Subject: Four-wheeled planetary rover with an arm

Hello,

Our university team enters a planetary rover contest every season and needs a new vehicle: a four-wheeled rover with an arm, driven by radio from a tent with no direct view. We build one a year.

It crosses dry, dusty ground with loose gravel and stones. It should drive at 0.5 m/s, climb 15° slopes, pass over stones 180 mm high between its wheels, and keep every wheel on the ground where the levels under them differ by 200 mm. In tight places it must turn on the spot and also move sideways.

The arm lifts 3 kg and grips things up to 70 mm across. It has to pick them off the ground in front of the body, and work switches on a panel 1 m above the ground. The drivers need a view ahead, one of the tool, and an overview from at least 0.9 m up.

We run 25.9 V lithium packs, and a run lasts two hours. There must be a red stop button on the outside. When it is pressed, the arm must hold its load and the rover must stand still, on the slope too.

For transport, with the arm folded and the wheels straight, it goes into a crate of 1.2 by 1.1 m inside, 1.25 m high. It may weigh 50 kg without a load, since four of us carry it.

A jobbing prototype shop makes the pieces. For a single vehicle there is no money for moulds or other special tooling, and students put it together with hand tools. Think of a middle price: good drives where they matter, and plain work elsewhere.

Could you propose a design?

Kind regards,
The rover team

## Design

**Four wheels on broken ground**

I plan for 46 kg plus the 3 kg load, so 481 N. With the suspension at its stops, two opposite wheels may carry it all, 240 N each, and I allow three times that for a drop.

A rigid chassis lifts a wheel at the first stone. Springs soft enough for 200 mm of travel (120 N a wheel over 100 mm) spoil the arm: lifting 3 kg a metre ahead of the middle shifts 35 N from axle to axle, and the jaws dip some 40 mm. So each side gets a rocker with a wheel at either end, and a differential makes the two rockers turn oppositely. The box then rides at their mean angle, and nothing bounces. With an 850 mm wheelbase and buffers at ±20°, front and rear wheels can differ by 850 × sin 20° = 290 mm even with opposite corners raised.

A bevel differential would put a shaft across the middle of the box. I hang a crank of 140 mm from each rocker instead, and join the two with rod ends and a pivoted bar under the floor. The price is ground clearance: the floor frame is at 255 mm, the bar's bolt head at 205 mm.

Moving sideways rules out skid steering, so all four wheels steer ±90°. The steering axis passes through the wheel's middle, which leaves only scrub to overcome: 0.7 × 240 N × 146/4 mm = 6.1 N m, against 8 N m from a 42 mm planetary motor.

For the slope, 481 N × (sin 15° + 0.15 × cos 15°) = 194 N, or 5.1 N m a wheel at 105 mm radius. Geared 100 to 1, the wheel motors would run at 60 rpm but give only 5 N m. At 120 to 1 they give 6 N m at 50 rpm, which is 0.55 m/s. Each lies in a turned carrier inside its rim. Two 50 × 65 mm bearings on the carrier take the wheel's load, and the motor's shaft only turns it.

The legs are 36 × 1.5 mm 6061 tube. At the hub's mouth 240 N × 0.37 m gives 89 N m, 66 MPa, and 198 MPa in a drop. The 20 mm stub axle sees 240 N × 170 mm = 41 N m, 52 MPa, and 156 MPa in a drop. Both stay below the alloy's yield of about 275 MPa. The bolt holes, the axle's sharp shoulder and the nylon sockets still have to be worked out, for fatigue too.

**Three kilograms at arm's length**

The links are 392 and 287 mm, with 226 mm from wrist to pads, so 905 mm in all from a shoulder 618 mm up. With the upper arm 15° down and the forearm vertical, the wrist stands 230 mm above the ground and the tips reach 243 mm, so they touch it.

I allow 4.5 kg for the arm, centred 0.55 m out; that is an estimate to be weighed. The level arm then asks 27 + 24 = 51 N m at the shoulder. A planetary gearhead with 1° of play would let the jaws wander 16 mm, so the three pitch joints get strain wave gears. A NEMA 17 stepper straight on the shoulder's gear gives 0.55 × 101 × 0.7 = 39 N m, which is too little. A 3:1 belt settles it, and lets the motor stand beside the joint. At 1.5 A it stalls near 87 N m; the joint is rated at 57.

The elbow is built the same way in a smaller size. It needs 15 N m for the load and about 7 for forearm and hand, against 24. The wrist needs about 7, so its stepper drives the gear directly, rated at 12. The forearm roll also sees about 7 N m with the hand bent square; its 32 mm gear motor, rated at 8, sits inside the tube. On a 15° slope the base must turn 51 × sin 15° = 13 N m, and its belt drive is rated at 18.

In the gripper a lead screw pushes with 500 N on two finger tails 19 mm long. The fingers are 88 mm, so each pad presses with 250 × 19/88 = 54 N. With rubber at a friction of 0.5 that holds 54 N, and 3 kg weighs 29 N. The tails carry the thrust, so the fingers are 7075.

**One of everything**

With no tooling, each piece takes the cheapest single-piece route. The frame is 20 × 2 mm square tube, sawn, drilled and welded. Panels, floor and most flat plates are laser cut, and the wheel brackets are bent from 8 mm sheet.

The rocker hubs hold two tubes splayed 18.6° and falling 9°. Milling that takes many set-ups, so hubs, forks and steering sleeves are sintered in PA12, and bearing seats and bolt holes are then sized where fit matters. Tubes are glued in with epoxy and cross-bolted. Nylon can't keep a strain wave gear true, so each set lives in a turned aluminium barrel, keyed by five lugs and glued into its hub. Rim rings, window borders and the like are printed in PETG without supports.

The tyres are PA12 too: a 5 mm wall on 18 ribs. They can't puncture, but they are stiff.

Motors, strain wave gears, belts, bearings, stepper drivers, computer, radio and screws are bought; the drive, arm and power boards are our own. The ball bearings are sealed.

**Leads, stop and assembly**

Eight leads climb through a 28 mm bore in the turret and lie flat under a bridge below the shoulder, so the base can turn ±170°. Wheel leads run along the legs and hang in loops long enough for full lock. Holes on the cameras' way pass a USB-C plug.

The stop opens a contactor. Power-off brakes then hold base, shoulder, elbow, forearm roll, wrist and all four wheels, the jaw screw locks itself, and relays short the wheel motors. Controllers stay alive and keep their positions.

The order is frame, floor with its equipment, panels, rockers, differential, turret, then the arm from the shoulder outward, the mast and the lids. Four pairs of pieces in the arm are reamed together for their dowels, so they are marked and can't be swapped. Six screws free the front panel and open the computer bay. Four more free the lid behind the deck. The rear screws of the battery's end caps lie under the mast's lid, so its two screws come out too, and it slides forward off the mast. The battery comes forward and up through the opening, once its end caps are off.

**Check against the email**

- Crate: met. 1,060 long, 982 wide over the wheel screws, 1,098 mm high at the mast.
- Mass under 50 kg: not shown yet, as 46 kg is an estimate. The pieces' masses must be added up, and the rover weighed.
- Speed: met, 0.55 m/s.
- 15° slope: torque met, 5.1 of 6 N m, but only while the four wheels share the work about evenly; grip of the stiff tyres to be tested.
- Stones of 180 mm: met only over the middle 0.5 m, with 205 mm. Nearer the wheels their lead loops hang down to about 90 mm and the brackets to 65 mm, so the driver must keep tall stones near the middle. Is that lane wide enough for your course? This stays open until you answer; if it isn't, the track must grow.
- Wheels on the ground: met, 290 mm.
- Turning on the spot and moving sideways: met, ±90°.
- 3 kg: not certain at full reach with the load's centre at the pads, as the shoulder (51 of 57 N m), the elbow (22 of 24) and the forearm roll (7 of 8) have thin margins on estimated masses. Forearm and hand must be weighed; above 24 N m the elbow needs a larger gear.
- 70 mm grip: met, 80 mm.
- Picking off the ground: met, but with the gripper straight down only in a strip some 75 mm deep, starting 0.2 m ahead of the box. The driver must place the rover well.
- Panel at 1 m: met with the gripper level, up to 0.37 m ahead of the front tyres.
- Views: met, with cameras on the front wall, the gripper and the mast at 1,083 mm.
- Radio: a 5 GHz link is fitted; its reach to the tent is to be tested.
- Two hours: to be tested. 25.9 V × 20 Ah allows 259 W on average, and four wheels at their rating draw 290 W, so it can't climb all the time. Arm and electronics come on top, so a run's energy must be added up; above 518 Wh it needs a larger pack.
- Stop: the red button is outside, beside the deck. Five arm axes are braked and the jaws lock, but the arm brakes' torque must still be specified: the shoulder's needs 51 / (3 × 101) = 0.17 N m at the motor. The tool roll has no brake and relies on the friction in its gears, so holding an off-centre load is to be tested; if it turns, the motor needs a brake. Standing still on the slope is met as far as the tyres grip. Shorted motors brake but don't lock, and alone would let the rover creep at about 3 cm/s, so each wheel motor has a power-off brake. With the full 50 kg and the load on two wheels it must hold 520 N × sin 15° × 105 mm / 2 = 7.1 N m at the wheel; 0.1 N m on the motor's shaft, times 120, gives 12. The motor ends 7 mm short of the wheel bracket, which is widened to 68 mm there and opened to let the brake through.
- Dust: to be tested. An open top behind the deck would help service but let dust onto the boards, so two screwed lids close it. The rear one has a slot for the mast and its leads, which is packed with foam rubber once the leads are laid. Foam rubber also goes into the other holes that the leads don't fill: 28 mm wide in each side wall and in the turret's mouth, and 13 mm behind the front camera. Tape closes the 24 × 6 mm status slot in the front panel and, once the belt is taut, the open end of the base motor's slot. The stop console's plate reaches back over the gap beside the deck. Seams of about 1 mm stay open, and a hole of some 4 mm where deck, console and lid meet. Foam and tape aren't in the model yet. The bare stepper drivers on the arm still need covers. How warm the boards get under the lids is to be tested.
- Hand tools: enough for screws and rivets; who presses in the bearings and clinch nuts must be settled.
- Price: not costed.

design.py (build123d, millimetres) builds the pieces and their assembly, and ends with product, the parts list, where each made piece names the folder of its shop programs. Its other words: bodies: what moves as one, the first standing still; joins: how the copies of a body hold; joints: a tree, each at 0 in the pose drawn; stops: copies that meet at the end of a range; loops: pins that close a linkage; couples: gears, screws, belts and cables; rolls: how it runs on the floor; cables: drawn only; order: each copy with the way it comes from, and how far; show: about six seconds of the product at work; along: threaded on before the wire is fixed; yearly: how many are made in a year; spec: the ratings, loads, sizes and flows of such a product; drives: what moves each axis; tools: tool points with their payload; tolerances: datums, sizes and fits that matter, by piece. Part 1 of 6:

FILE: design.py
"""Four-wheeled planetary rover: two rockers on a differential bar, four steered wheels, and a six-axis arm with a gripper."""
import math
from collections import defaultdict
from functools import cache
from typing import NamedTuple

from build123d import *


class Bore(NamedTuple):
    """A drilled hole. With thread, d is the major diameter and thread the tapped length."""
    at: tuple
    along: tuple
    d: float
    depth: float
    thread: float = 0
    reamed: bool = False
    countersink: float = 0


class Turned(NamedTuple):
    """A lathe piece along z from start. Steps are (diameter, z where it ends), grooves (diameter, z, width)."""
    start: float
    outside: list
    inside: list = ()
    grooves: list = ()
    centre: list = ()


class Bearing(NamedTuple):
    code: str
    bore: float
    outer: float
    width: float
    grams: float

    @property
    def seat(self):
        return self.outer - TIGHT

    @property
    def nylon_seat(self):
        return self.outer - NYLON_TIGHT


class GearMotor(NamedTuple):
    """Its face lies on z = 0, the shaft points up and its flat or key looks to +x."""
    d: float
    gear: float
    can: float
    encoder: float
    shaft: float
    flat: float
    reach: float
    pilot: float
    circle: float
    screw: float
    deep: float
    capped: bool = False  # the encoder is shut in, and has a flying lead
    brake: float = 0
    key: tuple = ()  # width and length
    can_d: float = 0  # where the motor is thinner than its gearhead


class Reducer(NamedTuple):
    """A strain wave cup set and its hub. z is the joint's axis, 0 in the middle of the hub."""
    outer: float
    width: float
    circle: float
    screw: float
    screw_length: float
    cup: float
    cup_depth: float
    boss: float
    boss_bore: float
    boss_circle: float
    boss_screws: int
    boss_screw: float
    boss_screw_length: float
    hub: float
    hub_rise: float
    seat: float
    half: float
    bearing: Bearing
    flange: float
    flange_thick: float
    flange_circle: float
    lid_screw_length: float
    dowels: int
    dowel: tuple


class Belt(NamedTuple):
    """An HTD belt between a large wheel at the origin and a small pulley on +x."""
    pitch: float
    width: float
    teeth: int
    large: int
    small: int
    land: float
    tooth: float
    back: float
    set_screw: float


X, Y, Z = (1, 0, 0), (0, 1, 0), (0, 0, 1)
LEFT, FRONT, DOWN = (-1, 0, 0), (0, -1, 0), (0, 0, -1)
SIDES, HANDS = (-1, 1), ("left", "right")  # as seen from the front

# Standard parts
PITCH = {2: 0.4, 2.5: 0.45, 3: 0.5, 4: 0.7, 5: 0.8, 6: 1, 8: 1.25}
CLEAR = {2: 2.4, 2.5: 2.9, 3: 3.4, 4: 4.5, 5: 5.5, 6: 6.6, 8: 9}
CAP_HEAD = {2: (3.8, 1.5), 2.5: (4.5, 2), 3: (5.5, 2.5), 4: (7, 3), 5: (8.5, 4), 6: (10, 5), 8: (13, 6)}  # ISO 4762: head, key
BUTTON_HEAD = {3: (5.7, 2), 4: (7.6, 2.5), 5: (9.5, 3), 6: (10.5, 4), 8: (14, 5)}  # ISO 7380: head, key
NUT = {4: (7, 3.2, 5), 5: (8, 4.7, 6.2), 6: (10, 5.2, 7), 8: (13, 6.8, 9.2)}  # ISO 10511: across flats, threaded and whole height
TAPPING, TAPPING_PILOT, TAPPING_CLEAR = 2.9, 2.3, 3.2
INSERT_LENGTH, WASHER, GUIDE_WASHER, SMALL_WASHER = 8, 2, 1, 0.8
RIVET, RIVET_HOLE = 4, 4.1
RIVET_NUT = {4: (6, 8.5, 9.5), 5: (7, 9.5, 11)}  # countersunk: hole, head and length as set
CLINCH_HOLE, STANDOFF_HOLE = 5.4, {3: 4.2, 4: 7.1}
CIRCLIP = {8: (7.6, 0.8), 50: (47, 2), 32: (33.7, 1.2), 42: (44.5, 1.75)}  # DIN 471 and 472: groove, thickness
KEYWAY = {2: (1.2, 1), 3: (1.8, 1.4), 4: (2.5, 1.8)}  # DIN 6885, by the key's width: depth in the shaft and in the hub
B688, B6804, B6004 = Bearing("688", 8, 16, 5, 4), Bearing("6804", 20, 32, 7, 18), Bearing("6004", 20, 42, 12, 69)
B6806, B6808, B6810 = Bearing("6806", 30, 42, 7, 25), Bearing("6808", 40, 52, 7, 33), Bearing("6810", 50, 65, 7, 52)
LEAD_IN, TIGHT, NYLON_TIGHT, GLUE_GAP, PILOT_PLAY = 0.4, 0.01, 0.08, 0.1, 0.02
NAVE_TIGHT, CHEEK_TIGHT = 0.03, 0.02  # bearings in aluminium that a motor warms, N7
LUG_W, LUG_DEEP = 6, 4  # the lugs of a printed socket, which key the metal piece that is glued into it
CRUSH_SLEEVE = {5: (8, 5.3), 8: (12, 8.4)}  # outside and bore; they keep a bolt from squashing a rail or the deck
SLIP, EASY = 0.2, 0.4  # play of a printed socket on its tube, and of a turned spigot in a printed or drawn bore
SNUG = 5.1  # an M5 cross bolt's hole, which clocks the tube while its glue sets
SWITCH, SWITCH_L, STRIP_W, STRIP_T = 4, 12, 2, 1  # the Hall switch that finds an axis's home, and the magnet strip that it reads
LEAD_PLUG, CAMERA_WAY = (20, 9, 5), 13  # a small motor's inline plug; a hole that passes a camera's USB-C plug, 12 x 6.5

# Box
BOX_W, BOX_L, BOX_H, BOX_Z = 450, 590, 230, 255
BOX_TOP, BOX_MID = BOX_Z + BOX_H, BOX_Z + BOX_H / 2
RAIL, RAIL_WALL, RAIL_CORNER = 20, 2, 2
RAIL_X, RAIL_Y, RAIL_Z = (BOX_W - RAIL) / 2, (BOX_L - RAIL) / 2, (BOX_H - RAIL) / 2
BEAM_L, POST_L = BOX_W - 2 * RAIL, BOX_H - 2 * RAIL
TOP_BEAM_Y = 150
FLOOR_BEAM_Y = -110
PANEL, PANEL_INSET = 1.5, 3
FLOOR, FLOOR_W, FLOOR_L = 2, 408, 586
FLOOR_Z = BOX_Z + RAIL
SIDE_RIVETS, END_RIVETS, FLOOR_RIVETS = (-260, -90, 90, 260), (-180, 0, 180), (-110, 110)
FRONT_WINDOW, FRONT_WINDOW_X = (170, 140), 110
SIDE_WINDOW, SIDE_WINDOW_Y = (190, 178), 168
SILL_Z = 278
BORDER, BORDER_LIP, BORDER_STEP, BORDER_CORNER, BORDER_SCREW, PANE = 7, 5, 4, 10, 8.3, 3
GROMMET, GROMMET_Z = 35, 438
STATUS_SLOT, STATUS_AT = (24, 6), (-160, 443)
AERIAL_AT, AERIAL_HOLE = (0, 441), 6.5
CAMERA_PLATE, CAMERA_PLATE_AT, CAMERA_PLATE_SCREWS, CAMERA_STALK = (82, 45, 3), (157, 442), (70, 33), 28
CAMERA_BOX, CAMERA_DROP, CAMERA_SCREWS = (40, 24, 26), 12, 28
CAMERA, CAMERA_L = 16, 22
ISOLATOR_AT, ISOLATOR_HOLE = (130, 400), 22.3
STOP_AT, STOP_HOLE = (178, -224), 16.2
CONSOLE_X, CONSOLE_Y, CONSOLE = (116, 223), (-293, -56), 3
CONSOLE_SCREWS_X = (165, 195)
HOOD_W, HOOD_Y, HOOD_H = 36, (-284, -180), 30  # so that a finger has 26 under the turret
LID_Y, LID_SCREW_Y = (-55, 149.5), 45
MAST_LID_Y, MAST_LID_SCREW_Y, MAST_SLOT, MAST_SLOT_Y = (150.5, 292), 220, 50, 212  # the slot's width, and where it ends

# Equipment on the floor
BATTERY, BATTERY_Y, BATTERY_VOLTS = (250, 130, 100), 160, 25.9
CRADLE, CRADLE_WALL, CRADLE_SCREWS = 30, 4, (139, 40)
DRIVE_BOARD, POWER_BOARD, BOARD, BOARD_CORNER, BOARD_HOLE, BOARD_INSET, BOARD_LIFT = (130, 90), (120, 110), 1.6, 3, 3.2, 5, 10
DRIVE_BOARD_AT, POWER_BOARD_AT = ((-132, -5), (132, -5), (115, -215)), (0, -5)
UNITS = {"Contactor": ((44, 44, 58), (178, 215)), "Main fuse": ((26, 56, 22), (178, 130)),
         "Converter": ((44, 60, 30), (-178, 205)), "Radio": ((44, 70, 24), (-178, 100))}
UNIT_EAR = 7
DRIVE_PLUGS = {"supply": (-55, 0), "large 1": (-26, 38), "large 2": (-26, -38), "small 1": (14, 38), "small 2": (14, -38), "small 3": (-26, 38),
               "encoder 1": (42, 39), "encoder 2": (42, -39), "encoder 3": (59, 20), "logic": (59, -1), "CAN": (59, -18), "brake": (-26, -38)}
POWER_PLUGS = {"battery": (-14, 46), "contactor": (14, 46), "steppers": (-36, -46), "left": (-12, -46), "arm": (11, -46), "right": (35, -46),
               "converter": (-54, 34), "stop": (-54, 23), "coil": (-54, 12), "left logic": (-54, -1), "arm logic": (-54, -15), "right logic": (-54, -29),
               "light": (54, -28)}
BRIDGE, BRIDGE_ROW, THERMAL_PAD = (15.9, 11, 3.5), 11, 0.5  # a wheel's bridge is a DRV8432 in an HSOP-36 with its slug up
SINK, SINK_BASE, SINK_FIN, SINK_FINS, SINK_SCREWS = (36, 40, 30), 5, 1.5, 7, 29
SINK_AT, SINK_LIFT = (DRIVE_PLUGS["large 1"][0], 0), BRIDGE[2] + THERMAL_PAD
WHEEL_PLUG, WHEEL_PLUG_AT = (13, 44), (-142, 0, -16)
WHEEL_LOOP = ((35, 85, -150), (66, 28, -152), (48, -12, -138), (10, -8, -112))  # from the wheel's middle: the slack that lets its lead round the tyre at full lock
WHEEL_LEAD = (1.5, -4)  # where the pair enters the back of the motor's brake, either side of the axle
TRAY_RAIL, TRAY_RAILS_X, TRAY_RAIL_Y, TRAY_SCREWS_Y, TRAY_LIFT = (14, 6), (-165, -50), (-385, -135), (-262, -150), 12
TRAY, TRAY_AT, COMPUTER = (140, 135), (-105, -206), (96, 84, 34)

# Mast
MAST, MAST_WALL, MAST_Y, MAST_Z = 30, 1.5, 255, (281, 1066)
MAST_CLAMP_Z, MAST_BOLTS_X, MAST_PIN_Z, MAST_FOOT_SCREWS = (458, 510), 27, 499, 28
MAST_BANDS_Z, MAST_BAND = (514, 736), 11
LED_Z, LED_L, LED_STRIPS, LEDS = 812, 172, 8, 11
HEAD, HEAD_Z = 36, (1052, 1098)

# Rockers and differential
PIVOT_X, PIVOT_Z, ROCKER_SWING = 270, 372, 20
TRACK, WHEELBASE, LEG_END_Z = 826, 850, 300
TUBE, TUBE_WALL, SOCKET, BOLT_SEAT = 36, 1.5, 48, 21.5
LEG_RUN = Vector(TRACK / 2 - PIVOT_X, WHEELBASE / 2, LEG_END_Z - PIVOT_Z)
LEG_START, LEG_MOUTH, LEG_BOLTS = 34, 86, (52, 73)
LEG_TIES, LEG_BUNDLE, LEG_BUNDLE_AT, TIE = (130, 320), 12, (-4, 26), (3.6, 1.2)
ROCKER_HUB, ROCKER_HUB_X = 76, (-27, 28)
PIVOT_PLATE, PIVOT_PLATE_W = 6, 140
STUB_PILOT, STUB_FLANGE, STUB_FLANGE_T, STUB_CIRCLE = 26, 64, 10, 46
CRANK, CRANK_T, CRANK_W, CRANK_CIRCLE = 140, 6, 24, 58
BUFFER, BUFFER_L, BUFFER_REACH = 20, 22, 85
LINK, EYE, EYE_BALL, EYE_SPACER = 75, 30, 9, 4.5
LINK_X = PIVOT_X + ROCKER_HUB_X[0] + EYE_SPACER + EYE_BALL / 2
BAR_T, BAR_W, BAR_END = 8, 62, 20
BAR_HUB, BAR_PILOT, BAR_FLANGE, BAR_FLANGE_T, BAR_CIRCLE, BAR_COLLAR = 40, 38, 58, 6, 49, 30
BAR_Z = PIVOT_Z - CRANK + EYE_BALL / 2 + EYE_SPACER

# Corners. Steering heights count from the motor's face, the wheel's widths from its middle outward.
STEER_Z, SLEEVE, SLEEVE_H, SLEEVE_SCREW_Z, SLEEVE_SCREWS_AT = 277, 60, 81, 66, 35
STEER_HOUSING, STEER_NECK, STEER_BOTTOM, STEER_WALL = 56, 52, -46, 5
O_RING, O_RING_GAP = 4, 3.3  # squeezed by a sixth
O_RING_COLLAR, O_RING_LEAD = 48, 20  # the housing's end, on which the ring lies, and the angle of the sleeve's lead-in over it (ISO 3601-2)
STEER_BEARINGS, STEER_SET_Z, STEER_CIRCLE, STEER_WAIST, STEER_HOME_Z = (-41, -15), -20, 20, 33, -27
STEER_MOTOR = GearMotor(42, 50, 50, 8, 12, 12, 28, 25, 32, 4, 8, key=(4, 20))
WHEEL_MOTOR = GearMotor(42, 50, 67, 0, 12, 12, 25, 25, 32, 4, 8, brake=20, key=(4, 20))
TYRE, TYRE_W, TYRE_WALL, TYRE_SHOULDER, GROOVES, GROOVE_W, GROOVE_DEEP, GROOVE_WAVE = 210, 146, 5, 16, 72, 4, 2, 4
TYRE_SLEEVE, TYRE_RIBS, TYRE_RIB, TYRE_VENT, TYRE_VENTS = 4, 18, 3.5, (30, 10), 90
AXLE_Z = TYRE / 2
RIM, RIM_W, RIM_WALL, RIM_LIP, RIM_MOUTH, RIM_CIRCLE, SPOKES, SPLINE = 132, 140, 2.4, 142, 84, 114, 6, (2.5, 10)
RIM_HOLE, RIM_RING, HUB_PLATE, HUB_PLATE_T, DRIVE_HUB, DRIVE_CIRCLE, DRIVE_PILOT = 4, 2.4, 128, 3, 42, 30, 20
NAVE, NAVE_WALL = 69, 3
BRACKET_PILOT, BRACKET_EYE = 10.2, 36  # the eye passes the wheel motor's brake
BRACKET_W, BRACKET_T, BRACKET_BEND, BRACKET_IN, BRACKET_TOP, BRACKET_TAIL = 40, 8, 12, 80, -48, 40
CARRIER_FLANGE, CARRIER_SCREWS, WHEEL_BEARINGS, WHEEL_MOTOR_Z, CARRIER_END = 68, (20, 55.5), (-62, 30), 44, 50
DRIVE_SET_Z, DRIVE_NECK = 60, 22

# Arm base
BASE_AT, BASE_TURN = (25, -165), 5
DECK_X, DECK_Y, DECK_T, DECK_CORNER, DECK_EDGE = (-220, 115), (-283, -56), 12, 8, 5
DECK_BEAMS = 83
BASE_PLATE_X, BASE_PLATE_W, BASE_PLATE_T = (-188, 102), 192, 4
BASE_PLATE_Z = BOX_TOP + DECK_T
GUIDE, GUIDE_X, GUIDE_BOLTS, GUIDE_SEAT, PLATE_BOLTS_X = (135, 24, 17), -30, (-45, -15, 15, 45), 5, (-176, 90)
SPARE_HOLES = [(x, s * y) for x, y in ((-113, 44), (-64, 46)) for s in SIDES]  # y from the base's axis
SLEW_BORE, SLEW, SLEW_H, SLEW_RACE, SLEW_INNER, SLEW_OUTER = 35, 95, 15, 66, 45, 83
SLEW_Z = BASE_PLATE_Z + BASE_PLATE_T
BASE_BELT, BASE_BELT_Z = Belt(5, 15, 107, 72, 16, 0.57, 2.06, 1.1, 5), 517
BELT_TAKE_UP = 2.5  # each way: the motors' plates slide in slots, which sets the belts' tension
BASE_SLACK, ARM_SLACK = 8, 10  # how far a motor comes in toward its joint while the belt goes on
BASE_MOTOR_PLATE_X, BASE_MOTOR_PLATE_W, BASE_MOTOR_EARS = (-30, 24), 76, (28, 62)
BASE_MOTOR = GearMotor(42, 42, 0, 0, 8, 7, 33, 25, 32, 4, 8)
BASE_WHEEL, BASE_WHEEL_Z, BASE_WHEEL_CIRCLE, BASE_HUB, BASE_CABLE_WAY = 108, (504, 533), 84, 56, 30
TURRET_Z, TURRET_T, TURRET_U = 541, 10, (-107, 42)
TURRET_SINK, BASE_HOME, BASE_HOME_GAP = (7.5, 4.2), (-52, 0), 1
CHEEK_SCREWS_U, SIDE_SCREWS_U = (-84, -56, -20, 2), (-92, -40, 14)
CHEEK_DOWEL, CHEEK_DOWELS_U = (6, 24), (-99, 18)
CABLE_GUIDE, CABLE_MOUTH, CABLE_BRIDGE_U, CABLE_BRIDGE = 2, 28, (34, 40), (36, 6)

# Arm. In its plane x is level and y is up; z runs along the pitch axes toward the motors.
SHOULDER_AT = (-49, 618)
UPPER_ARM, FOREARM = 392, 287
UPPER_ARM_ANGLE, FOREARM_ANGLE, TOOL_ANGLE, TOOL_ROLL = 36, 171.5, 132, 7.5
LARGE = Reducer(85, 10, 75, 4, 20, 63.5, 21.8, 40, 20, 30, 8, 6, 16, 25.1, 5.2, 6, 25.5, B6808, 66, 15.5, 52, 16, 3, (8, 28))  # size 25
SMALL = Reducer(60, 6.5, 54, 3, 12, 43.2, 21.4, 27.2, 11, 19, 6, 5, 12, 18.8, 4.6, 8, 23, B6806, 48, 7, 39, 14, 6, (5, 12))  # size 17
WAVE_RATIO = 101  # the circular spline is the output
SPLINE_SCREWS, HUB_WALL, LID_FLOOR, LID_FLANGE = 12, 4, 3.5, 2
BARREL_FLOOR, BARREL_COLLAR, BARREL_STEP, BARREL_LUGS, BARREL_LUG_L = 9, 1.5, 3, (-60, -30, 0, 30, 60), 16
PITCH_STRIP = (100, 260)  # the angles between which a barrel carries its home strip
CASE_Z, CASE_FLOOR, CASE_TOP, SIDE_PLATE = 3, 12.5, 28.5, 6  # from the hub's face
ARM_BELT, ARM_BELT_Z = Belt(3, 9, 104, 48, 16, 0.38, 1.15, 0.8, 3), 19.65
PULLEY_FACE, PULLEY_FLANGE, PULLEY_FLANGE_T, PULLEY_HUB = 10, 50, 1.2, 14
SIGHT, SIGHT_L, SIGHT_AT = 10, 6, (92, 27)  # a plugged hole through which the belt is seen and its tension felt
ANVIL_WAY = 8  # through each trunnion: a rod backs the input shaft while its bearings are pressed on; a plug shuts the cheek behind it
CASE_R, CASE_W, CASE_END, CASE_POCKET = 38, 62, 140, (27, 24, 133)
CASE_FLANGE, CHEEK_CIRCLE, CASE_DOWEL = 100, 92, (4, 16)
CASE_FEET = [(x, s * 19) for x in (98, 127) for s in SIDES]
MOTOR_PLATE, MOTOR_PLATE_T, MOTOR_EARS = (47, 44), 4, [(0, s * 28) for s in SIDES]
SHOULDER_MOTOR_ANGLE, ELBOW_MOTOR_ANGLE, WRIST_MOTOR_ANGLE = -13, 172, 135
CAP, CAP_T, CAP_CIRCLE, CAP_SPIGOT, CAP_RECESS, CAP_SINK, CAP_PLAY = 50, 4, 34, 22, 56, 2, 0.03
INPUT, INPUT_Z, KEY = 8, (-19.5, 32), (2, 10)
CHEEK_R, CHEEK_T, CHEEK_U, SIDE_LOBE = 58, 16, 80, (140, -58, 4)
CHEEK_Z = -(LARGE.half + 1 + LARGE.flange_thick)
COVER, COVER_T = 110, 14
SHOULDER_BLOCK, UPPER_TUBE_X, SHOULDER_BOLTS = (82, -24, 36), (47, 280), (56, 73)
SHOULDER_SWITCH_ANGLE, WRIST_SWITCH_ANGLE = 112.5, -40  # from the fork's -x
FORK_R, FORK_CHEEK = 36, (-37, -24)
ARM_SLEEVE, ARM_SLEEVE_WALL, ARM_SLEEVE_L, ARM_BAND = 42, 2.9, 56, 5
ELBOW_ROOT, ELBOW_MOUTH, ELBOW_BOLTS = -86, -166, (-124, -150)
FOREARM_TUBE_X, FOREARM_MOUTH, FOREARM_BOLTS, FOREARM_WIRE, FOREARM_GROMMET = (38, 176), 68, (47,), 76, 12
ROLL_LEAD = ((5, -42, -5), (9, -31, -1), (1, -19, 0), (-3, -13.8, 0), (-6, -12.2, 0), (-12, -11.6, 0), (-16, -10.4, 0))  # aslant through the grommet and behind the motor's can
# The roll's gearhead is of the 32 mm high-torque class (as maxon GP 32 HP: 8 N m, 12 for short), the largest that the tube takes
ROLL_MOTOR, ROLL_MOTOR_X = GearMotor(32, 48, 36, 8, 8, 8, 27, 20, 26, 3, 5, True, 12, (3, 20), 26), 158
ROLL_HOUSING, ROLL_WALL, ROLL_BEARINGS, ROLL_END, ROLL_SCREW_Z = 38, 16, (21, 38), 49, 9  # from the motor's face
ROLL_SEAT, ROLL_HOME_Z = 33.2, 33  # the tube's end is bored
ROLL_SCREW_HOLE, ROLL_HEAD_SEAT = 3.2, 5.9  # ISO 273 fine, which keeps each head off the wall of the widest counterbore that passes the bearings' seat
ROLL_NECK, ROLL_NOSE, ROLL_KEY, ROLL_KEY_Z = 16, 16, (4, 16), 56.5  # the spindle's ends
ROLL_SLEEVE, ROLL_SLEEVE_NOSE, ROLL_SLEEVE_Z, ROLL_LUGS, ROLL_LUG_L = 34, 24, (50, 67), (90, 180, 270), 10
WRIST_ROOT, WRIST_ROOT_H, WRIST_SKIRT, WRIST_CHEEK, WRIST_LUG_T, WRIST_EDGE = (-84, -58), 54, -112, 10, 4, 1.5
WRIST_SCREWS = [(x, s * 20) for x in (-64, -76) for s in SIDES]
STEPPER, STEPPER_L, STEPPER_SCREWS, STEPPER_PILOT, STEPPER_SHAFT, STEPPER_REACH, BRAKE_L = 42.3, 48, 31, 22, 5, 24, 20  # NEMA 17
STEPPER_FLANGE, STEPPER_FLAT, MOTOR_COVER_Z, MOTOR_COVER_END, DRIVER_LIFT, MAGNET_GAP = 8, 4.5, -30, 3, 3, 1.5

# Tool roll and gripper; x counts from the wrist's axis
TOOL_BEARINGS, TOOL_HOUSING, TOOL_MOUTH, TOOL_SKIRT = (39, 49), 50, 61, 56
TOOL_MOTOR, TOOL_MOTOR_X, TOOL_MOTOR_ANGLE = GearMotor(16, 30, 24, 6, 4, 3.5, 22, 7, 12, 2, 4, True), 35, -15
MODULE, TOOL_TEETH, PINION_TEETH, GEAR_X, BACKLASH = 1.25, 48, 16, (42, 52), 0.25
PINION_HUB, PINION_HUB_L, TOOL_MOTOR_WALL, TOOL_HOME, TOOL_HOME_ANGLE = 14, 6, 2.5, 27.4, 200
TOOL_MOTOR_WINDOW = (18, 9)  # where the motor's bed opens onto the reducer's barrel
TOOL_STRIP_X = GEAR_X[0] - STRIP_T
TOOL_MOTOR_Y = MODULE * (TOOL_TEETH + PINION_TEETH) / 2  # so as to clear the reducer
GRIP_MOTOR, GRIP_MOTOR_X, SPINDLE_END, PALM_SCREW_X = GearMotor(22, 30, 28, 8, 6, 6, 48, 12, 17, 2.5, 5, True), 106, 110, 80
PALM_BOSS, PALM_T, PALM_ROOT, PALM_NOSE, POD, POD_W, POD_AT = 42, 24, 77, 143, 42, 28, (92, 33)
FINGER_PIVOT, GUIDE_PIVOT, FINGER, FINGER_T, FINGER_ANGLE = (125, 31), (119, 46), 88, 8, -10
CROSSHEAD, CROSSHEAD_PINS, LEAD_NUT = (12, 34, 16), 12, 10
FINGER_TAIL = FINGER_PIVOT[1] - CROSSHEAD_PINS
PIN, PIN_PLAY, JAW_T, JAW_TIP, JAW_FACE, PAD, PAD_RIM, JAW_OPENING = 4, 0.05, 16, 32, 11, (32, 16, 2), (8, 4), 80
JAW_WEB = (-1, 14)  # the x and y at which the web between a jaw's cheeks ends blunt


# ---------------------------------------------------------------- Helpers

def on(point, normal=Z, x_dir=None):
    """A place whose z points along normal."""
    return (Plane(point, x_dir, normal) if x_dir else Plane(point, z_dir=normal)).location


def polar(radius, angle):
    return radius * math.cos(math.radians(angle)), radius * math.sin(math.radians(angle))


def circle_of(diameter, count, start=0):
    return [polar(diameter / 2, start + k * 360 / count) for k in range(count)]


def corners(width, height, centre=(0, 0)):
    return [(centre[0] + a * width / 2, centre[1] + b * height / 2) for a in SIDES for b in SIDES]


def turn(point, angle):
    c, s = polar(1, angle)
    return point[0] * c - point[1] * s, point[0] * s + point[1] * c


def rods(d, z0, z1, points=((0, 0),), frame=Location(), mode=Mode.ADD):
    """Round bars along the frame's z."""
    with Locations(*[frame * Pos(x, y, (z0 + z1) / 2) for x, y in points]):
        Cylinder(d / 2, abs(z1 - z0), mode=mode)


def holes(d, z0, z1, points=((0, 0),), frame=Location()):
    rods(d, z0, z1, points, frame, Mode.SUBTRACT)


def lead_in(d, z, way, frame=Location()):
    """Chamfers the mouth at z of a bore that opens toward way (1 or -1)."""
    wide, narrow = d / 2 + 2 * LEAD_IN, d / 2 - LEAD_IN
    with Locations(frame * Pos(0, 0, z - way * LEAD_IN / 2)):
        Cone(*(narrow, wide)[::way], 3 * LEAD_IN, mode=Mode.SUBTRACT)


def block(xs, ys, zs, mode=Mode.ADD):
    with Locations(tuple(sum(span) / 2 for span in (xs, ys, zs))):
        Box(*(abs(b - a) for a, b in (xs, ys, zs)), mode=mode)


def both(size):
    return -size / 2, size / 2


def tapped(at, along, d, thread):
    """A blind tapped hole, drilled three pitches deeper than its thread."""
    return Bore(at, along, d, thread + 3 * PITCH[d], thread)


def tapped_through(at, along, d, thickness):
    return Bore(at, along, d, thickness + 3.5 * PITCH[d], thickness + 2 * PITCH[d])


def drill(bores):
    for bore in bores:
        frame, core = on(bore.at, bore.along), bore.d - (PITCH[bore.d] if bore.thread else 0)
        holes(core, -1, bore.depth, frame=frame)
        with Locations(frame * Pos(0, 0, bore.depth + 0.15 * core)):
            Cone(core / 2, 0, 0.3 * core, mode=Mode.SUBTRACT)
        if bore.thread:
            holes(bore.d, -1, bore.thread, frame=frame)
        if bore.countersink:
            with Locations(frame * Pos(0, 0, bore.countersink / 8)):
                Cone(bore.countersink / 2, bore.countersink / 4, bore.countersink / 4, mode=Mode.SUBTRACT)


def contour(start, steps, way):
    """The (radius, z) points along steps, with mouths and outer shoulders chamfered. way: 1 outside, -1 inside."""
    points, z = [], start
    radii = [None, *(d / 2 for d, _ in steps), None]
    for before, r, after, (_, end) in zip(radii, radii[1:], radii[2:], steps):
        for other, at, inward in ((before, z, 1), (after, end, -1)):
            if other is None or (way > 0 and r - other > 2 * LEAD_IN):
                points += [(r - way * LEAD_IN, at), (r, at + inward * LEAD_IN)][::inward]
            else:
                points.append((r, at))
        z = end
    return points


def section(piece):
    """The half section of a lathe piece, in the XZ plane."""
    outer = contour(piece.start, piece.outside, 1)
    inner = contour(piece.start, piece.inside, -1) if piece.inside else [(0, piece.start), (0, outer[-1][1])]
    with BuildSketch(Plane.XZ) as half:
        Polygon(*outer, *inner[::-1], align=None)
        for d, z, width in piece.grooves:
            walls = [next(step for step, end in steps if end > z) for steps in (piece.outside, piece.inside) if steps]
            surface = min(walls, key=lambda step: abs(step - d)) / 2
            with Locations((surface, z + width / 2)):
                Rectangle(2 * abs(surface - d / 2), width, mode=Mode.SUBTRACT)
    return half.sketch


def tangents(discs):
    """The corners of the polygon that joins discs (x, y, radius), given anticlockwise, by their outer tangents."""
    points = []
    for (x0, y0, r0), (x1, y1, r1) in zip(discs, [*discs[1:], discs[0]]):
        normal = math.degrees(math.atan2(y1 - y0, x1 - x0) - math.acos((r0 - r1) / math.hypot(x1 - x0, y1 - y0)))
        c, s = polar(1, normal)
        points.append(((x0 + r0 * c, y0 + r0 * s), (x1 + r1 * c, y1 + r1 * s), normal))
    return points


def hull(discs, z=0):
    """The face that a band round the discs encloses."""
    runs = tangents(discs)
    with BuildSketch(Plane.XY.offset(z)) as face:
        with BuildLine():
            for (x, y, r), before, after in zip(discs, [runs[-1], *runs], runs):
                middle = polar(r, before[2] + (after[2] - before[2]) % 360 / 2)
                if r:
                    ThreePointArc(before[1], (x + middle[0], y + middle[1]), after[0])
                Line(after[0], after[1])
        make_face()
    return face.sketch


def slab(width, height, corner, z=0, centre=(0, 0)):
    with BuildSketch(Plane.XY.offset(z)) as face:
        with Locations(centre):
            RectangleRounded(width, height, corner)
    return face.sketch


def slots(d, points, reach=(-BELT_TAKE_UP, BELT_TAKE_UP)):
    """Long holes along x, in which a motor's plate slides."""
    with BuildSketch() as faces:
        with Locations(*[(x + sum(reach) / 2, y) for x, y in points]):
            SlotCenterToCenter(reach[1] - reach[0], d)
    return faces.sketch


def lugs(d, angles, z, play=0):
    """The grooves in a round of diameter d; with play, the lugs that stand in them."""
    with BuildSketch(Plane.XY.offset(z)) as faces:
        with Locations(*[Rot(0, 0, angle) * Pos(d / 2, 0) for angle in angles]):
            SlotOverall(2 * (LUG_DEEP - play), LUG_W - 2 * play)
        Circle(d / 2 + 1, mode=Mode.INTERSECT)
    return faces.sketch


def strip_groove(radius, angles, z):
    """The bed of a home strip in a flat face."""
    with BuildSketch(Plane.XY.offset(z)) as face:
        SlotArc(Edge.make_circle(radius, Plane.XY, *angles), STRIP_W + GLUE_GAP)
    return face.sketch


def strip_ring(d, z):
    """The turned groove of a home strip, about z."""
    return d - 2 * STRIP_T, z - (STRIP_W + GLUE_GAP) / 2, STRIP_W + GLUE_GAP


def key_outline(key, x, z):
    """A parallel key's section, standing at x with its middle at z."""
    with BuildSketch(Plane.YZ.offset(x)) as face:
        with Locations((0, z)):
            SlotOverall(key[1], key[0], rotation=90)
    return face.sketch


def hub_keyway(bore, width, z0, z1):
    block((0, bore / 2 + KEYWAY[width][1]), both(width), (z0, z1), Mode.SUBTRACT)


def hexagon(across_flats, z):
    with BuildSketch(Plane.XY.offset(z)) as face:
        RegularPolygon(across_flats / 2, 6, major_radius=False)
    return face.sketch


def cross_bolts(frame, places, d=SNUG):
    """Holes and seats for M5 bolts along the frame's x, across a tube that lies along its z."""
    for s in places:
        bolt = frame * on((0, 0, s), X)
        holes(d, -BOLT_SEAT, BOLT_SEAT, frame=bolt)
        holes(10, BOLT_SEAT, 3 * BOLT_SEAT, frame=bolt)
        holes(12.5, -3 * BOLT_SEAT, -BOLT_SEAT, frame=bolt)


def cross_bores(frame, places):
    """The same holes, as they are reamed and their mouths broken."""
    bolts = [Plane(frame * on((BOLT_SEAT, 0, s), LEFT)) for s in places]
    return [Bore(tuple(bolt.origin), tuple(bolt.z_dir), SNUG, 2 * BOLT_SEAT + 1.5, reamed=True, countersink=SNUG + 0.5) for bolt in bolts]


def switch_hole(frame, depth=SWITCH_L):
    """A home switch is glued in with its nose at the frame's origin."""
    holes(SWITCH + GLUE_GAP, -1, depth, frame=frame)


def insert_holes(d, z, points, frame=Location()):
    """Seats for heat-set inserts in a face at z that looks along the frame's z."""
    holes(d + 1, z - INSERT_LENGTH, z, points, frame)
    holes(d + 0.4, z - INSERT_LENGTH - 4, z, points, frame)


def pitch_radius(belt, teeth):
    return teeth * belt.pitch / math.tau


def belt_span(belt):
    """The distance between the axes at which the belt is taut."""
    large, small, span = pitch_radius(belt, belt.large), pitch_radius(belt, belt.small), belt.teeth * belt.pitch / 3
    for _ in range(30):
        slope = math.asin((large - small) / span)
        span = (belt.teeth * belt.pitch - math.pi * (large + small) - 2 * slope * (large - small)) / (2 * math.cos(slope))
    return span


def belt_groove(belt):
    """Twice the depth, and the width, of a pulley's groove."""
    return 2 * belt.tooth + 0.3, 0.68 * belt.pitch


def belt_teeth(belt, teeth, z):
    """The toothed outline of a pulley, with a groove on +x."""
    radius = pitch_radius(belt, teeth) - belt.land
    with BuildSketch(Plane.XY.offset(z)) as face:
        Circle(radius)
        with PolarLocations(radius, teeth):
            SlotOverall(*belt_groove(belt), mode=Mode.SUBTRACT)
    return face.sketch


def gear_teeth(teeth, plane):
    """An involute spur gear of 20 degrees, with a tooth on the plane's x."""
    pitch = MODULE * teeth / 2
    base, root, tip = pitch * math.cos(math.radians(20)), pitch - 1.25 * MODULE, pitch + MODULE
    unrolled = lambda r: math.tan(a := math.acos(min(base / r, 1))) - a
    half = lambda r: math.degrees((math.pi * MODULE - BACKLASH) / (4 * pitch) + unrolled(pitch) - unrolled(r))
    flank = [root, *(r for r in (base, pitch - MODULE / 2) if r > root + 0.2), pitch, pitch + MODULE / 2, tip]
    with BuildSketch(plane) as face:
        Polygon(*[polar(r, k * 360 / teeth + s * half(r)) for k in range(teeth) for s in SIDES for r in sorted(flank)[::-s]], align=None)
    return face.sketch


def motor_screws(motor):
    return circle_of(motor.circle, 4, 45)


def groove_for(size, z):
    return CIRCLIP[size][0], z, CIRCLIP[size][1] + 0.1


ALONG_X = on((0, 0, 0), X, Y)  # z along the link, x across it in the arm's plane
HERE, FLIP, CENTRE = Location(), Rot(180, 0, 0), [(0, 0)]
STEPPER_HOLES = corners(STEPPER_SCREWS, STEPPER_SCREWS)
BASE_SPAN, ARM_SPAN = belt_span(BASE_BELT), belt_span(ARM_BELT)
BASE_MOTOR_AT = (BASE_AT[0] - BASE_SPAN, BASE_AT[1])


# ---------------------------------------------------------------- Frame and panels

def wall_holes(places, face, d):
    """Holes along a rail's x through the wall that looks to face."""
    return [Bore((x, face[1] * RAIL / 2, face[2] * RAIL / 2), tuple(-k for k in face), d, RAIL_WALL + 1) for x in places]


def through_holes(places, face, d):
    return [hole._replace(depth=RAIL + 1) for hole in wall_holes(places, face, d)]


def sleeved_holes(places, face, bolt):
    """Bolt holes, opened out in one wall for a crush sleeve."""
    return through_holes(places, face, CRUSH_SLEEVE[bolt][1] + 0.1) + wall_holes(places, face, CRUSH_SLEEVE[bolt][0] + 0.2)


def nut_holes(places, face, d):
    """For rivet nuts, whose heads lie flush."""
    return [hole._replace(countersink=RIVET_NUT[d][1]) for hole in wall_holes(places, face, RIVET_NUT[d][0])]


DECK_BOLTS_X = (*(GUIDE_X + x for x in GUIDE_BOLTS), *PLATE_BOLTS_X)
DECK_BOLTS = [(x, BASE_AT[1] + s * DECK_BEAMS) for x in DECK_BOLTS_X for s in SIDES]
RAILS = {  # length and holes; the holes that take no rivet vent the welds
    "side": (BOX_L, wall_holes(SIDE_RIVETS, FRONT, RIVET_HOLE)),
    "top": (BOX_L, wall_holes(SIDE_RIVETS, FRONT, RIVET_HOLE) + nut_holes([s * y for y in (LID_SCREW_Y, MAST_LID_SCREW_Y) for s in SIDES], Z, 4)),
    "end": (BEAM_L, wall_holes(END_RIVETS, FRONT, RIVET_HOLE) + wall_holes(FLOOR_RIVETS, Z, RIVET_HOLE)),
    "front": (BEAM_L, nut_holes(END_RIVETS, FRONT, 4) + wall_holes(FLOOR_RIVETS, Z, RIVET_HOLE)),
    "mast": (BEAM_L, wall_holes(END_RIVETS, FRONT, RIVET_HOLE) + sleeved_holes(both(2 * MAST_BOLTS_X), Y, 5)),
    "cross": (BEAM_L, wall_holes(FLOOR_RIVETS, Z, RIVET_HOLE)),
    "pivot": (BEAM_L, wall_holes(FLOOR_RIVETS, Z, RIVET_HOLE) + sleeved_holes([0], DOWN, 8)),
    "deck": (BEAM_L, nut_holes((*DECK_BOLTS_X, *CONSOLE_SCREWS_X), Z, 5)),
    "post": (POST_L, wall_holes([0], Z, RIVET_HOLE)),
}


@cache
def make_rail(kind):
    length, bores = RAILS[kind]
    with BuildPart() as rail:
        with BuildSketch(Plane.YZ):
            RectangleRounded(RAIL, RAIL, RAIL_CORNER)
            Rectangle(RAIL - 2 * RAIL_WALL, RAIL - 2 * RAIL_WALL, mode=Mode.SUBTRACT)
        extrude(amount=length / 2, both=True)
        drill(bores)
    return rail.part


# Panels lie flat with the outside up, and count heights from the middle of the box.
STUB_SCREWS = [(x, PIVOT_Z - BOX_MID + y) for x, y in circle_of(STUB_CIRCLE, 4, 45)]
BUFFER_AT = turn((CRANK_W / 2 + BUFFER / 2, -BUFFER_REACH), ROCKER_SWING)
BUFFERS = [(s * BUFFER_AT[0], PIVOT_Z - BOX_MID + BUFFER_AT[1]) for s in SIDES]
BUFFER_HOLES = [tapped_through((x, y, PIVOT_PLATE), DOWN, 6, PIVOT_PLATE) for x, y in BUFFERS]
FRONT_WINDOWS = [(s * FRONT_WINDOW_X, SILL_Z + FRONT_WINDOW[1] / 2 - BOX_MID) for s in SIDES]
SIDE_WINDOWS = [(s * SIDE_WINDOW_Y, SILL_Z + SIDE_WINDOW[1] / 2 - BOX_MID) for s in SIDES]


def on_panel(point):
    return point[0], point[1] - BOX_MID


def rivet_rows(places):
    return [(x, s * RAIL_Z) for x in places for s in SIDES]


def window_screws(size):
    return corners(size[0] - 2 * BORDER_SCREW, size[1] - 2 * BORDER_SCREW)


def panel_blank(width, rivets, window=None, windows=(), hole=RIVET_HOLE):
    with BuildSketch() as blank:
        RectangleRounded(width - 2 * PANEL_INSET, BOX_H, 3)
        with Locations(*rivet_rows(rivets)):
            Circle(hole / 2, mode=Mode.SUBTRACT)
        for centre in windows:
            with Locations(centre):
                RectangleRounded(window[0] - 2 * BORDER_STEP, window[1] - 2 * BORDER_STEP, BORDER_CORNER - BORDER_STEP, mode=Mode.SUBTRACT)
    return blank.sketch


@cache
def make_pivot_plate():
    """Welded from inside the box only, so that the panel lies flat on it."""
    with BuildPart() as plate:
        block(both(PIVOT_PLATE_W), both(POST_L), (0, PIVOT_PLATE))
        holes(STUB_PILOT + 0.2, 0, PIVOT_PLATE, [on_panel((0, PIVOT_Z))])
        holes(GROMMET + 9, 0, PIVOT_PLATE, [on_panel((0, GROMMET_Z))])
        holes(CLEAR[6], 0, PIVOT_PLATE, STUB_SCREWS)
        drill(BUFFER_HOLES)
    return plate.part


@cache
def make_front_panel():
    """It is screwed on, and opens the bay of the computer and the arm board."""
    with BuildPart() as panel:
        extrude(panel_blank(BOX_W, END_RIVETS, FRONT_WINDOW, FRONT_WINDOWS, CLEAR[4]), PANEL)
        extrude(slab(*STATUS_SLOT, 2, centre=on_panel(STATUS_AT)), PANEL, mode=Mode.SUBTRACT)
        holes(AERIAL_HOLE, 0, PANEL, [on_panel(AERIAL_AT)])
        holes(CLINCH_HOLE, 0, PANEL, corners(*CAMERA_PLATE_SCREWS, on_panel(CAMERA_PLATE_AT)))
        holes(20, 0, PANEL, [on_panel(CAMERA_PLATE_AT)])  # the plate's bore keeps the lead off this edge
    return panel.part


@cache
def make_rear_panel():
    with BuildPart() as panel:
        extrude(panel_blank(BOX_W, END_RIVETS), PANEL)
        holes(CLEAR[5], 0, PANEL, [(s * MAST_BOLTS_X, RAIL_Z) for s in SIDES])
        holes(ISOLATOR_HOLE, 0, PANEL, [on_panel((-ISOLATOR_AT[0], ISOLATOR_AT[1]))])
    return panel.part


@cache
def make_side_panel():
    with BuildPart() as panel:
        extrude(panel_blank(BOX_L, SIDE_RIVETS, SIDE_WINDOW, SIDE_WINDOWS), PANEL)
        holes(STUB_PILOT + 2, 0, PANEL, [on_panel((0, PIVOT_Z))])
        holes(GROMMET, 0, PANEL, [on_panel((0, GROMMET_Z))])
        holes(CLEAR[6], 0, PANEL, STUB_SCREWS + BUFFERS)
    return panel.part


@cache
def make_window_border(size, tab=0):
    """Its lip lies on the panel at z = 0; tab is the side of the finger loop."""
    width, height = size
    with BuildPart() as border:
        extrude(slab(width, height, BORDER_CORNER), BORDER_LIP)
        chamfer(border.edges().group_by(Axis.Z)[-1], 1)
        step = 2 * BORDER_STEP + 2 * SLIP
        extrude(slab(width - step, height - step, BORDER_CORNER - BORDER_STEP), -PANEL)
        extrude(slab(width - 2 * BORDER, height - 2 * BORDER, 14), BORDER_LIP, both=True, mode=Mode.SUBTRACT)
        holes(TAPPING_PILOT, -PANEL, BORDER_LIP, window_screws(size))
        if tab:
            loop = (tab * (width / 2 - 24), height / 2 - BORDER - 3)
            extrude(slab(20, 14, 5, 1, loop), BORDER_LIP - 1)
            extrude(slab(12, 5, 2, 1, loop), BORDER_LIP - 1, mode=Mode.SUBTRACT)
    return border.part


@cache
def make_pane(size, slots=False):
    with BuildPart() as pane:
        extrude(slab(*size, BORDER_CORNER), PANE)
        holes(TAPPING_CLEAR, 0, PANE, window_screws(size))
        for x in TRAY_RAILS_X if slots else ():
            at = (x + FRONT_WINDOW_X, FLOOR_Z + TRAY_LIFT + TRAY_RAIL[1] / 2 - SILL_Z - size[1] / 2)
            extrude(slab(TRAY_RAIL[0] + 3, TRAY_RAIL[1] + 2, 1, centre=at), PANE, mode=Mode.SUBTRACT)
    return pane.part


LID_SCREWS = corners(2 * RAIL_X, 2 * LID_SCREW_Y)
MAST_LID_SCREWS = [(s * RAIL_X, MAST_LID_SCREW_Y) for s in SIDES]


@cache
def make_box_lid():
    """Comes off for the battery and the boards."""
    with BuildPart() as lid:
        extrude(slab(BOX_W - 2 * PANEL_INSET, LID_Y[1] - LID_Y[0], 3, centre=(0, sum(LID_Y) / 2)), PANEL)
        holes(CLEAR[4], 0, PANEL, LID_SCREWS)
    return lid.part


@cache
def make_mast_lid():
    """Its slot is open to the rear, so that it slides on round the mast and its leads."""
    with BuildPart() as lid:
        extrude(slab(BOX_W - 2 * PANEL_INSET, MAST_LID_Y[1] - MAST_LID_Y[0], 3, centre=(0, sum(MAST_LID_Y) / 2)), PANEL)
        block(both(MAST_SLOT), (MAST_SLOT_Y, BOX_L / 2), (0, PANEL), Mode.SUBTRACT)
        holes(CLEAR[4], 0, PANEL, MAST_LID_SCREWS)
    return lid.part


def board_screws(size, centre=(0, 0)):
    return corners(size[0] - 2 * BOARD_INSET, size[1] - 2 * BOARD_INSET, centre)


def unit_screws(size, centre=(0, 0)):
    return [(centre[0], centre[1] + s * (size[1] / 2 + UNIT_EAR)) for s in SIDES]


FLOOR_RIVET_POINTS = [(x, y) for x in FLOOR_RIVETS for y in (-RAIL_Y, FLOOR_BEAM_Y, LINK, RAIL_Y)]
BOARD_POSTS = [p for at in DRIVE_BOARD_AT for p in board_screws(DRIVE_BOARD, at)] + board_screws(POWER_BOARD, POWER_BOARD_AT)
TRAY_POSTS = [(x, y) for x in TRAY_RAILS_X for y in TRAY_SCREWS_Y]
CRADLE_POINTS = corners(2 * CRADLE_SCREWS[0], 2 * CRADLE_SCREWS[1], (0, BATTERY_Y))
MAST_FOOT_POINTS = [(s * MAST_FOOT_SCREWS, MAST_Y) for s in SIDES]
FLOOR_NUTS = CRADLE_POINTS + MAST_FOOT_POINTS + [p for size, at in UNITS.values() for p in unit_screws(size, at)]


@cache
def make_floor():
    with BuildPart() as floor:
        extrude(slab(FLOOR_W, FLOOR_L, 3), FLOOR)
        holes(RIVET_HOLE, 0, FLOOR, FLOOR_RIVET_POINTS)
        holes(STANDOFF_HOLE[3], 0, FLOOR, BOARD_POSTS)
        holes(STANDOFF_HOLE[4], 0, FLOOR, TRAY_POSTS)
        holes(CLINCH_HOLE, 0, FLOOR, FLOOR_NUTS)
        holes(CLEAR[8], 0, FLOOR, [(0, LINK)])
    return floor.part


@cache
def make_tray_rail():
    with BuildPart() as rail:
        extrude(slab(TRAY_RAIL[0], TRAY_RAIL_Y[1] - TRAY_RAIL_Y[0], 3, centre=(0, sum(TRAY_RAIL_Y) / 2)), TRAY_RAIL[1])
        holes(CLEAR[4], 0, TRAY_RAIL[1], [(0, y) for y in TRAY_SCREWS_Y])
    return rail.part


@cache
def make_tray():
    with BuildPart() as tray:
        extrude(slab(*TRAY, 6, centre=TRAY_AT), PANEL)
        holes(CLEAR[4], 0, PANEL, TRAY_POSTS)
        holes(CLINCH_HOLE, 0, PANEL, unit_screws(COMPUTER, TRAY_AT))
    return tray.part


SINK_POINTS = [(SINK_AT[0] + s * SINK_SCREWS / 2, SINK_AT[1]) for s in SIDES]
BRIDGE_POINTS = [(SINK_AT[0], SINK_AT[1] - s * BRIDGE_ROW) for s in SIDES]


@cache
def make_board(size, heat_sink=False):
    with BuildPart() as board:
        extrude(slab(*size, BOARD_CORNER), BOARD)
        holes(BOARD_HOLE, 0, BOARD, board_screws(size) + (SINK_POINTS if heat_sink else []))
    return board.part


@cache
def make_battery_cradle():
    """A cap over the battery's end, which lies at x = 0."""
    length, width, height = BATTERY
    with BuildPart() as cradle:
        block((-CRADLE, CRADLE_WALL), both(width + 2 * CRADLE_WALL), (0, height + CRADLE_WALL))
        block((0, 24), both(width - 20), (0, CRADLE_WALL))
        block((-CRADLE, SLIP), both(width + 2 * SLIP), (0, height), Mode.SUBTRACT)
        block((-1, CRADLE_WALL), both(width - 40), (24, height - 16), Mode.SUBTRACT)
        holes(CLEAR[4], 0, CRADLE_WALL, [(CRADLE_SCREWS[0] - length / 2, s * CRADLE_SCREWS[1]) for s in SIDES])
    return cradle.part


CAMERA_BOX_SCREWS = [(s * CAMERA_SCREWS / 2, -CAMERA_DROP) for s in SIDES]


@cache
def make_camera_plate():
    with BuildPart() as plate:
        extrude(slab(*CAMERA_PLATE[:2], 3), CAMERA_PLATE[2])
        extrude(hull([(0, 0, CAMERA_WAY / 2 + 2), *((x, y, 5) for x, y in CAMERA_BOX_SCREWS)]), CAMERA_STALK)
        holes(CLEAR[4], 0, CAMERA_PLATE[2], corners(*CAMERA_PLATE_SCREWS))
        holes(CAMERA_WAY, 0, CAMERA_STALK)
        holes(TAPPING_PILOT, CAMERA_STALK - 12, CAMERA_STALK, CAMERA_BOX_SCREWS)
    return plate.part


@cache
def make_camera_housing():
    depth = CAMERA_BOX[2]
    with BuildPart() as housing:
        extrude(slab(*CAMERA_BOX[:2], 6), depth)
        chamfer(housing.edges().group_by(Axis.Z)[-1], 1.5)
        holes(CAMERA + SLIP, depth - CAMERA_L, depth)
        lead_in(CAMERA + SLIP, depth, 1)
        holes(CAMERA_WAY, 0, depth)
        block(both(7), (-3, CAMERA_BOX[1]), (0, depth - CAMERA_L + 1), Mode.SUBTRACT)  # the lead's way
        ears = [(x, 0) for x, _ in CAMERA_BOX_SCREWS]
        holes(TAPPING_CLEAR, 0, depth, ears)
        holes(6.5, 6, depth, ears)
    return housing.part

CONSOLE_POINTS = [(x, BASE_AT[1] + s * DECK_BEAMS) for x in CONSOLE_SCREWS_X for s in SIDES]


@cache
def make_stop_console():
    """The plate of the stop button, with a sloping hood that keeps the arm's cables off it."""
    with BuildPart() as console:
        extrude(slab(CONSOLE_X[1] - CONSOLE_X[0], CONSOLE_Y[1] - CONSOLE_Y[0], 5, centre=(sum(CONSOLE_X) / 2, sum(CONSOLE_Y) / 2)), CONSOLE)
        with BuildSketch(Plane.YZ.offset(CONSOLE_X[0])) as hood:
            Polygon((HOOD_Y[0], 0), (HOOD_Y[1], 0), (HOOD_Y[1], HOOD_H), (HOOD_Y[1] - 50, HOOD_H), (HOOD_Y[0], 6), align=None)
            fillet(hood.vertices().group_by(Axis.Y)[-1], 4)
        extrude(amount=HOOD_W)
        holes(STOP_HOLE, 0, CONSOLE, [STOP_AT])
        holes(CLEAR[5], 0, CONSOLE, CONSOLE_POINTS)
    return console.part


# ---------------------------------------------------------------- Mast

MAST_HOLES = [Bore((MAST / 2, 0, MAST_PIN_Z - MAST_Z[0]), LEFT, CLEAR[5], MAST + 1)]
MAST_CLAMP_SEAT = -2


@cache
def make_tube(d, wall, length, bores, seat=None):
    with BuildPart() as tube:
        rods(d, 0, length)
        holes(d - 2 * wall, 0, length)
        if seat:
            holes(seat[0], length - seat[1], length)
        drill(bores)
    return tube.part


@cache
def make_mast_foot():
    with BuildPart() as foot:
        extrude(slab(2 * MAST_FOOT_SCREWS + 16, MAST + 8, 8), 4)
        rods(MAST + 8, 0, 30)
        holes(MAST + SLIP, MAST_Z[0] - FLOOR_Z - FLOOR, 30)
        lead_in(MAST + SLIP, 30, 1)
        holes(CLEAR[4], 0, 4, [(x, 0) for x, _ in MAST_FOOT_POINTS])
    return foot.part


@cache
def make_mast_clamp():
    """Heights count from the top rail's middle."""
    low, high = (z - BOX_MID - RAIL_Z for z in MAST_CLAMP_Z)
    back = BOX_L / 2 - RAIL - MAST_Y
    with BuildPart() as clamp:
        block(both(2 * MAST_BOLTS_X + 14), (MAST_CLAMP_SEAT, back), (low, RAIL / 2))
        rods(2 * BOLT_SEAT + 3, low, high)
        block(both(2 * BOLT_SEAT + 4), (back, back + 5), (low, high), Mode.SUBTRACT)
        holes(MAST + SLIP, low, high)
        lead_in(MAST + SLIP, high, 1)
        cross_bolts(Location(), [MAST_PIN_Z - BOX_MID - RAIL_Z], CLEAR[5])
        for s in SIDES:
            holes(CLEAR[5], MAST_CLAMP_SEAT, back, frame=on((s * MAST_BOLTS_X, 0, 0), Y))
            holes(10, -back, MAST_CLAMP_SEAT, frame=on((s * MAST_BOLTS_X, 0, 0), Y))
    return clamp.part


HEAD_CAMERA = on((0, CAMERA_L - HEAD / 2 + 2, HEAD_Z[1] - HEAD_Z[0] - 15), FRONT)


@cache
def make_mast_head():
    height = HEAD_Z[1] - HEAD_Z[0]
    with BuildPart() as head:
        extrude(slab(HEAD, HEAD, 13), height)
        chamfer(head.edges().group_by(Axis.Z)[-1], 1.5)
        holes(MAST + SLIP, 0, MAST_Z[1] - HEAD_Z[0])
        lead_in(MAST + SLIP, 0, -1)
        holes(CAMERA + SLIP, 0, HEAD, frame=HEAD_CAMERA)
        holes(CAMERA_WAY, -HEAD, 0, frame=HEAD_CAMERA)
    return head.part


# ---------------------------------------------------------------- Rockers and differential

def leg_frame(end):
    """In the rocker's frame (x outward): z along the leg to that end, x level."""
    run = Vector(LEG_RUN.X, end * LEG_RUN.Y, LEG_RUN.Z)
    return on((0, 0, 0), run, run.cross(Vector(Z)) * end)


LEG_L = round(LEG_RUN.length - 2 * LEG_START)
LEG_FALL, LEG_SPLAY = math.degrees(math.asin(-LEG_RUN.Z / LEG_RUN.length)), math.degrees(math.atan2(LEG_RUN.X, LEG_RUN.Y))
SLEEVE_REACH = LEG_RUN.length - LEG_START - LEG_L


def across_tube(places):
    return tuple(Bore((TUBE / 2, 0, s), LEFT, SNUG, TUBE + 1) for s in places)


TUBES = {  # diameter, wall, length, holes
    "leg": (TUBE, TUBE_WALL, LEG_L, across_tube([z for s in LEG_BOLTS for z in (s - LEG_START, LEG_L + SLEEVE_REACH - s)])),
    "mast": (MAST, MAST_WALL, MAST_Z[1] - MAST_Z[0], tuple(MAST_HOLES)),
    "upper arm": (TUBE, TUBE_WALL, UPPER_TUBE_X[1] - UPPER_TUBE_X[0],
                  across_tube([x - UPPER_TUBE_X[0] for x in (*SHOULDER_BOLTS, *(UPPER_ARM + x for x in ELBOW_BOLTS))])),
    "sleeve": (ARM_SLEEVE, ARM_SLEEVE_WALL, ARM_SLEEVE_L, ()),
    "forearm": (TUBE, TUBE_WALL, FOREARM_TUBE_X[1] - FOREARM_TUBE_X[0], (
        *across_tube([x - FOREARM_TUBE_X[0] for x in FOREARM_BOLTS]),
        Bore((-TUBE / 2, 0, FOREARM_WIRE - FOREARM_TUBE_X[0]), X, FOREARM_GROMMET, 4),
        *(Bore((x, y, ROLL_MOTOR_X + ROLL_SCREW_Z - FOREARM_TUBE_X[0]), (-x, -y, 0), CLEAR[4], 4) for x, y in circle_of(TUBE, 4))),
        (ROLL_SEAT, FOREARM_TUBE_X[1] - ROLL_MOTOR_X + 1)),
}

STUB_SHOULDER = PIVOT_X + ROCKER_HUB_X[0] - BOX_W / 2 + PIVOT_PLATE
STUB_END = STUB_SHOULDER + ROCKER_HUB_X[1] - ROCKER_HUB_X[0] - 0.2
STUB_AXLE = Turned(-STUB_FLANGE_T, [(STUB_FLANGE, 0), (STUB_PILOT, STUB_SHOULDER), (B6004.bore, STUB_END)],
                   centre=[tapped((0, 0, STUB_END), DOWN, 8, 18)])
STUB_HOLES = [tapped_through((x, y, -STUB_FLANGE_T), Z, 6, STUB_FLANGE_T) for x, y in circle_of(STUB_CIRCLE, 4, 45)]
PIVOT_SPACER_L = ROCKER_HUB_X[1] - ROCKER_HUB_X[0] - 2 * B6004.width
PIVOT_SPACER = Turned(0, [(STUB_PILOT, PIVOT_SPACER_L)], [(B6004.bore + 0.2, PIVOT_SPACER_L)])
# The bar turns on two sealed bearings that lie as far below the links as above them. Heights count from the bar's underside
BAR_LOW, POST_TOP = 2 * (PIVOT_Z - CRANK - BAR_Z) - BAR_T, BOX_Z - BAR_Z
BAR_BEARINGS = (BAR_LOW, BAR_T - B6804.width)
BAR_POST = Turned(BAR_LOW + 0.2, [(B6804.bore, BAR_T), (23, BAR_T + 2), (BAR_COLLAR, POST_TOP)], [(8.2, POST_TOP)])
BAR_SPACER = Turned(BAR_LOW + B6804.width, [(23, BAR_BEARINGS[1])], [(B6804.bore + 0.2, BAR_BEARINGS[1])])
BAR_HUB_BODY = Turned(BAR_LOW, [(BAR_HUB, -BAR_FLANGE_T), (BAR_FLANGE, 0), (BAR_PILOT, BAR_T)],
                      [(B6804.seat, BAR_LOW + B6804.width), (B6804.outer - 3.5, BAR_BEARINGS[1]), (B6804.seat, BAR_T)])
BAR_SCREWS = circle_of(BAR_CIRCLE, 4, 45)
BAR_HUB_HOLES = [tapped_through((x, y, 0), DOWN, 4, BAR_FLANGE_T) for x, y in BAR_SCREWS]
CRANK_SCREWS = circle_of(CRANK_CIRCLE, 4, 45)


def turned_part(piece, bores=(), keyway=None):
    with BuildPart() as part:
        revolve(section(piece), Axis.Z)
        drill([*piece.centre, *bores])
        if keyway:
            hub_keyway(*keyway)
    return part.part


@cache
def make_stub_axle():
    return turned_part(STUB_AXLE, STUB_HOLES)


@cache
def make_pivot_spacer():
    return turned_part(PIVOT_SPACER)


@cache
def make_bar_post():
    return turned_part(BAR_POST)


@cache
def make_bar_spacer():
    return turned_part(BAR_SPACER)


@cache
def make_bar_hub():
    return turned_part(BAR_HUB_BODY, BAR_HUB_HOLES)


@cache
def make_rocker_hub():
    inner, outer = ROCKER_HUB_X
    with BuildPart() as hub:
        rods(ROCKER_HUB, inner, outer, frame=ALONG_X)
        fillet(hub.edges().sort_by(Axis.X)[-1], 4)
        for end in SIDES:
            with Locations(leg_frame(end) * Pos(0, 0, LEG_MOUTH / 2 + 6)):
                Cone(SOCKET / 2 + 5, SOCKET / 2 - 0.5, LEG_MOUTH - 12)
        block((inner - 10, inner), both(2 * LEG_MOUTH), both(ROCKER_HUB), Mode.SUBTRACT)
        for end in SIDES:
            holes(TUBE + SLIP, LEG_START, LEG_MOUTH, frame=leg_frame(end))
            lead_in(TUBE + SLIP, LEG_MOUTH, 1, leg_frame(end))
            cross_bolts(leg_frame(end), LEG_BOLTS)
        holes(B6004.outer - 6, inner, outer, frame=ALONG_X)
        holes(B6004.nylon_seat, inner, inner + B6004.width, frame=ALONG_X)
        holes(B6004.nylon_seat, outer - B6004.width, outer, frame=ALONG_X)
        holes(B6004.outer + 2, outer, outer + 20, frame=ALONG_X)
        lead_in(B6004.outer, inner, -1, ALONG_X)
        lead_in(B6004.outer, outer, 1, ALONG_X)
        insert_holes(5, -inner, CRANK_SCREWS, on((0, 0, 0), LEFT, Y))
    return hub.part
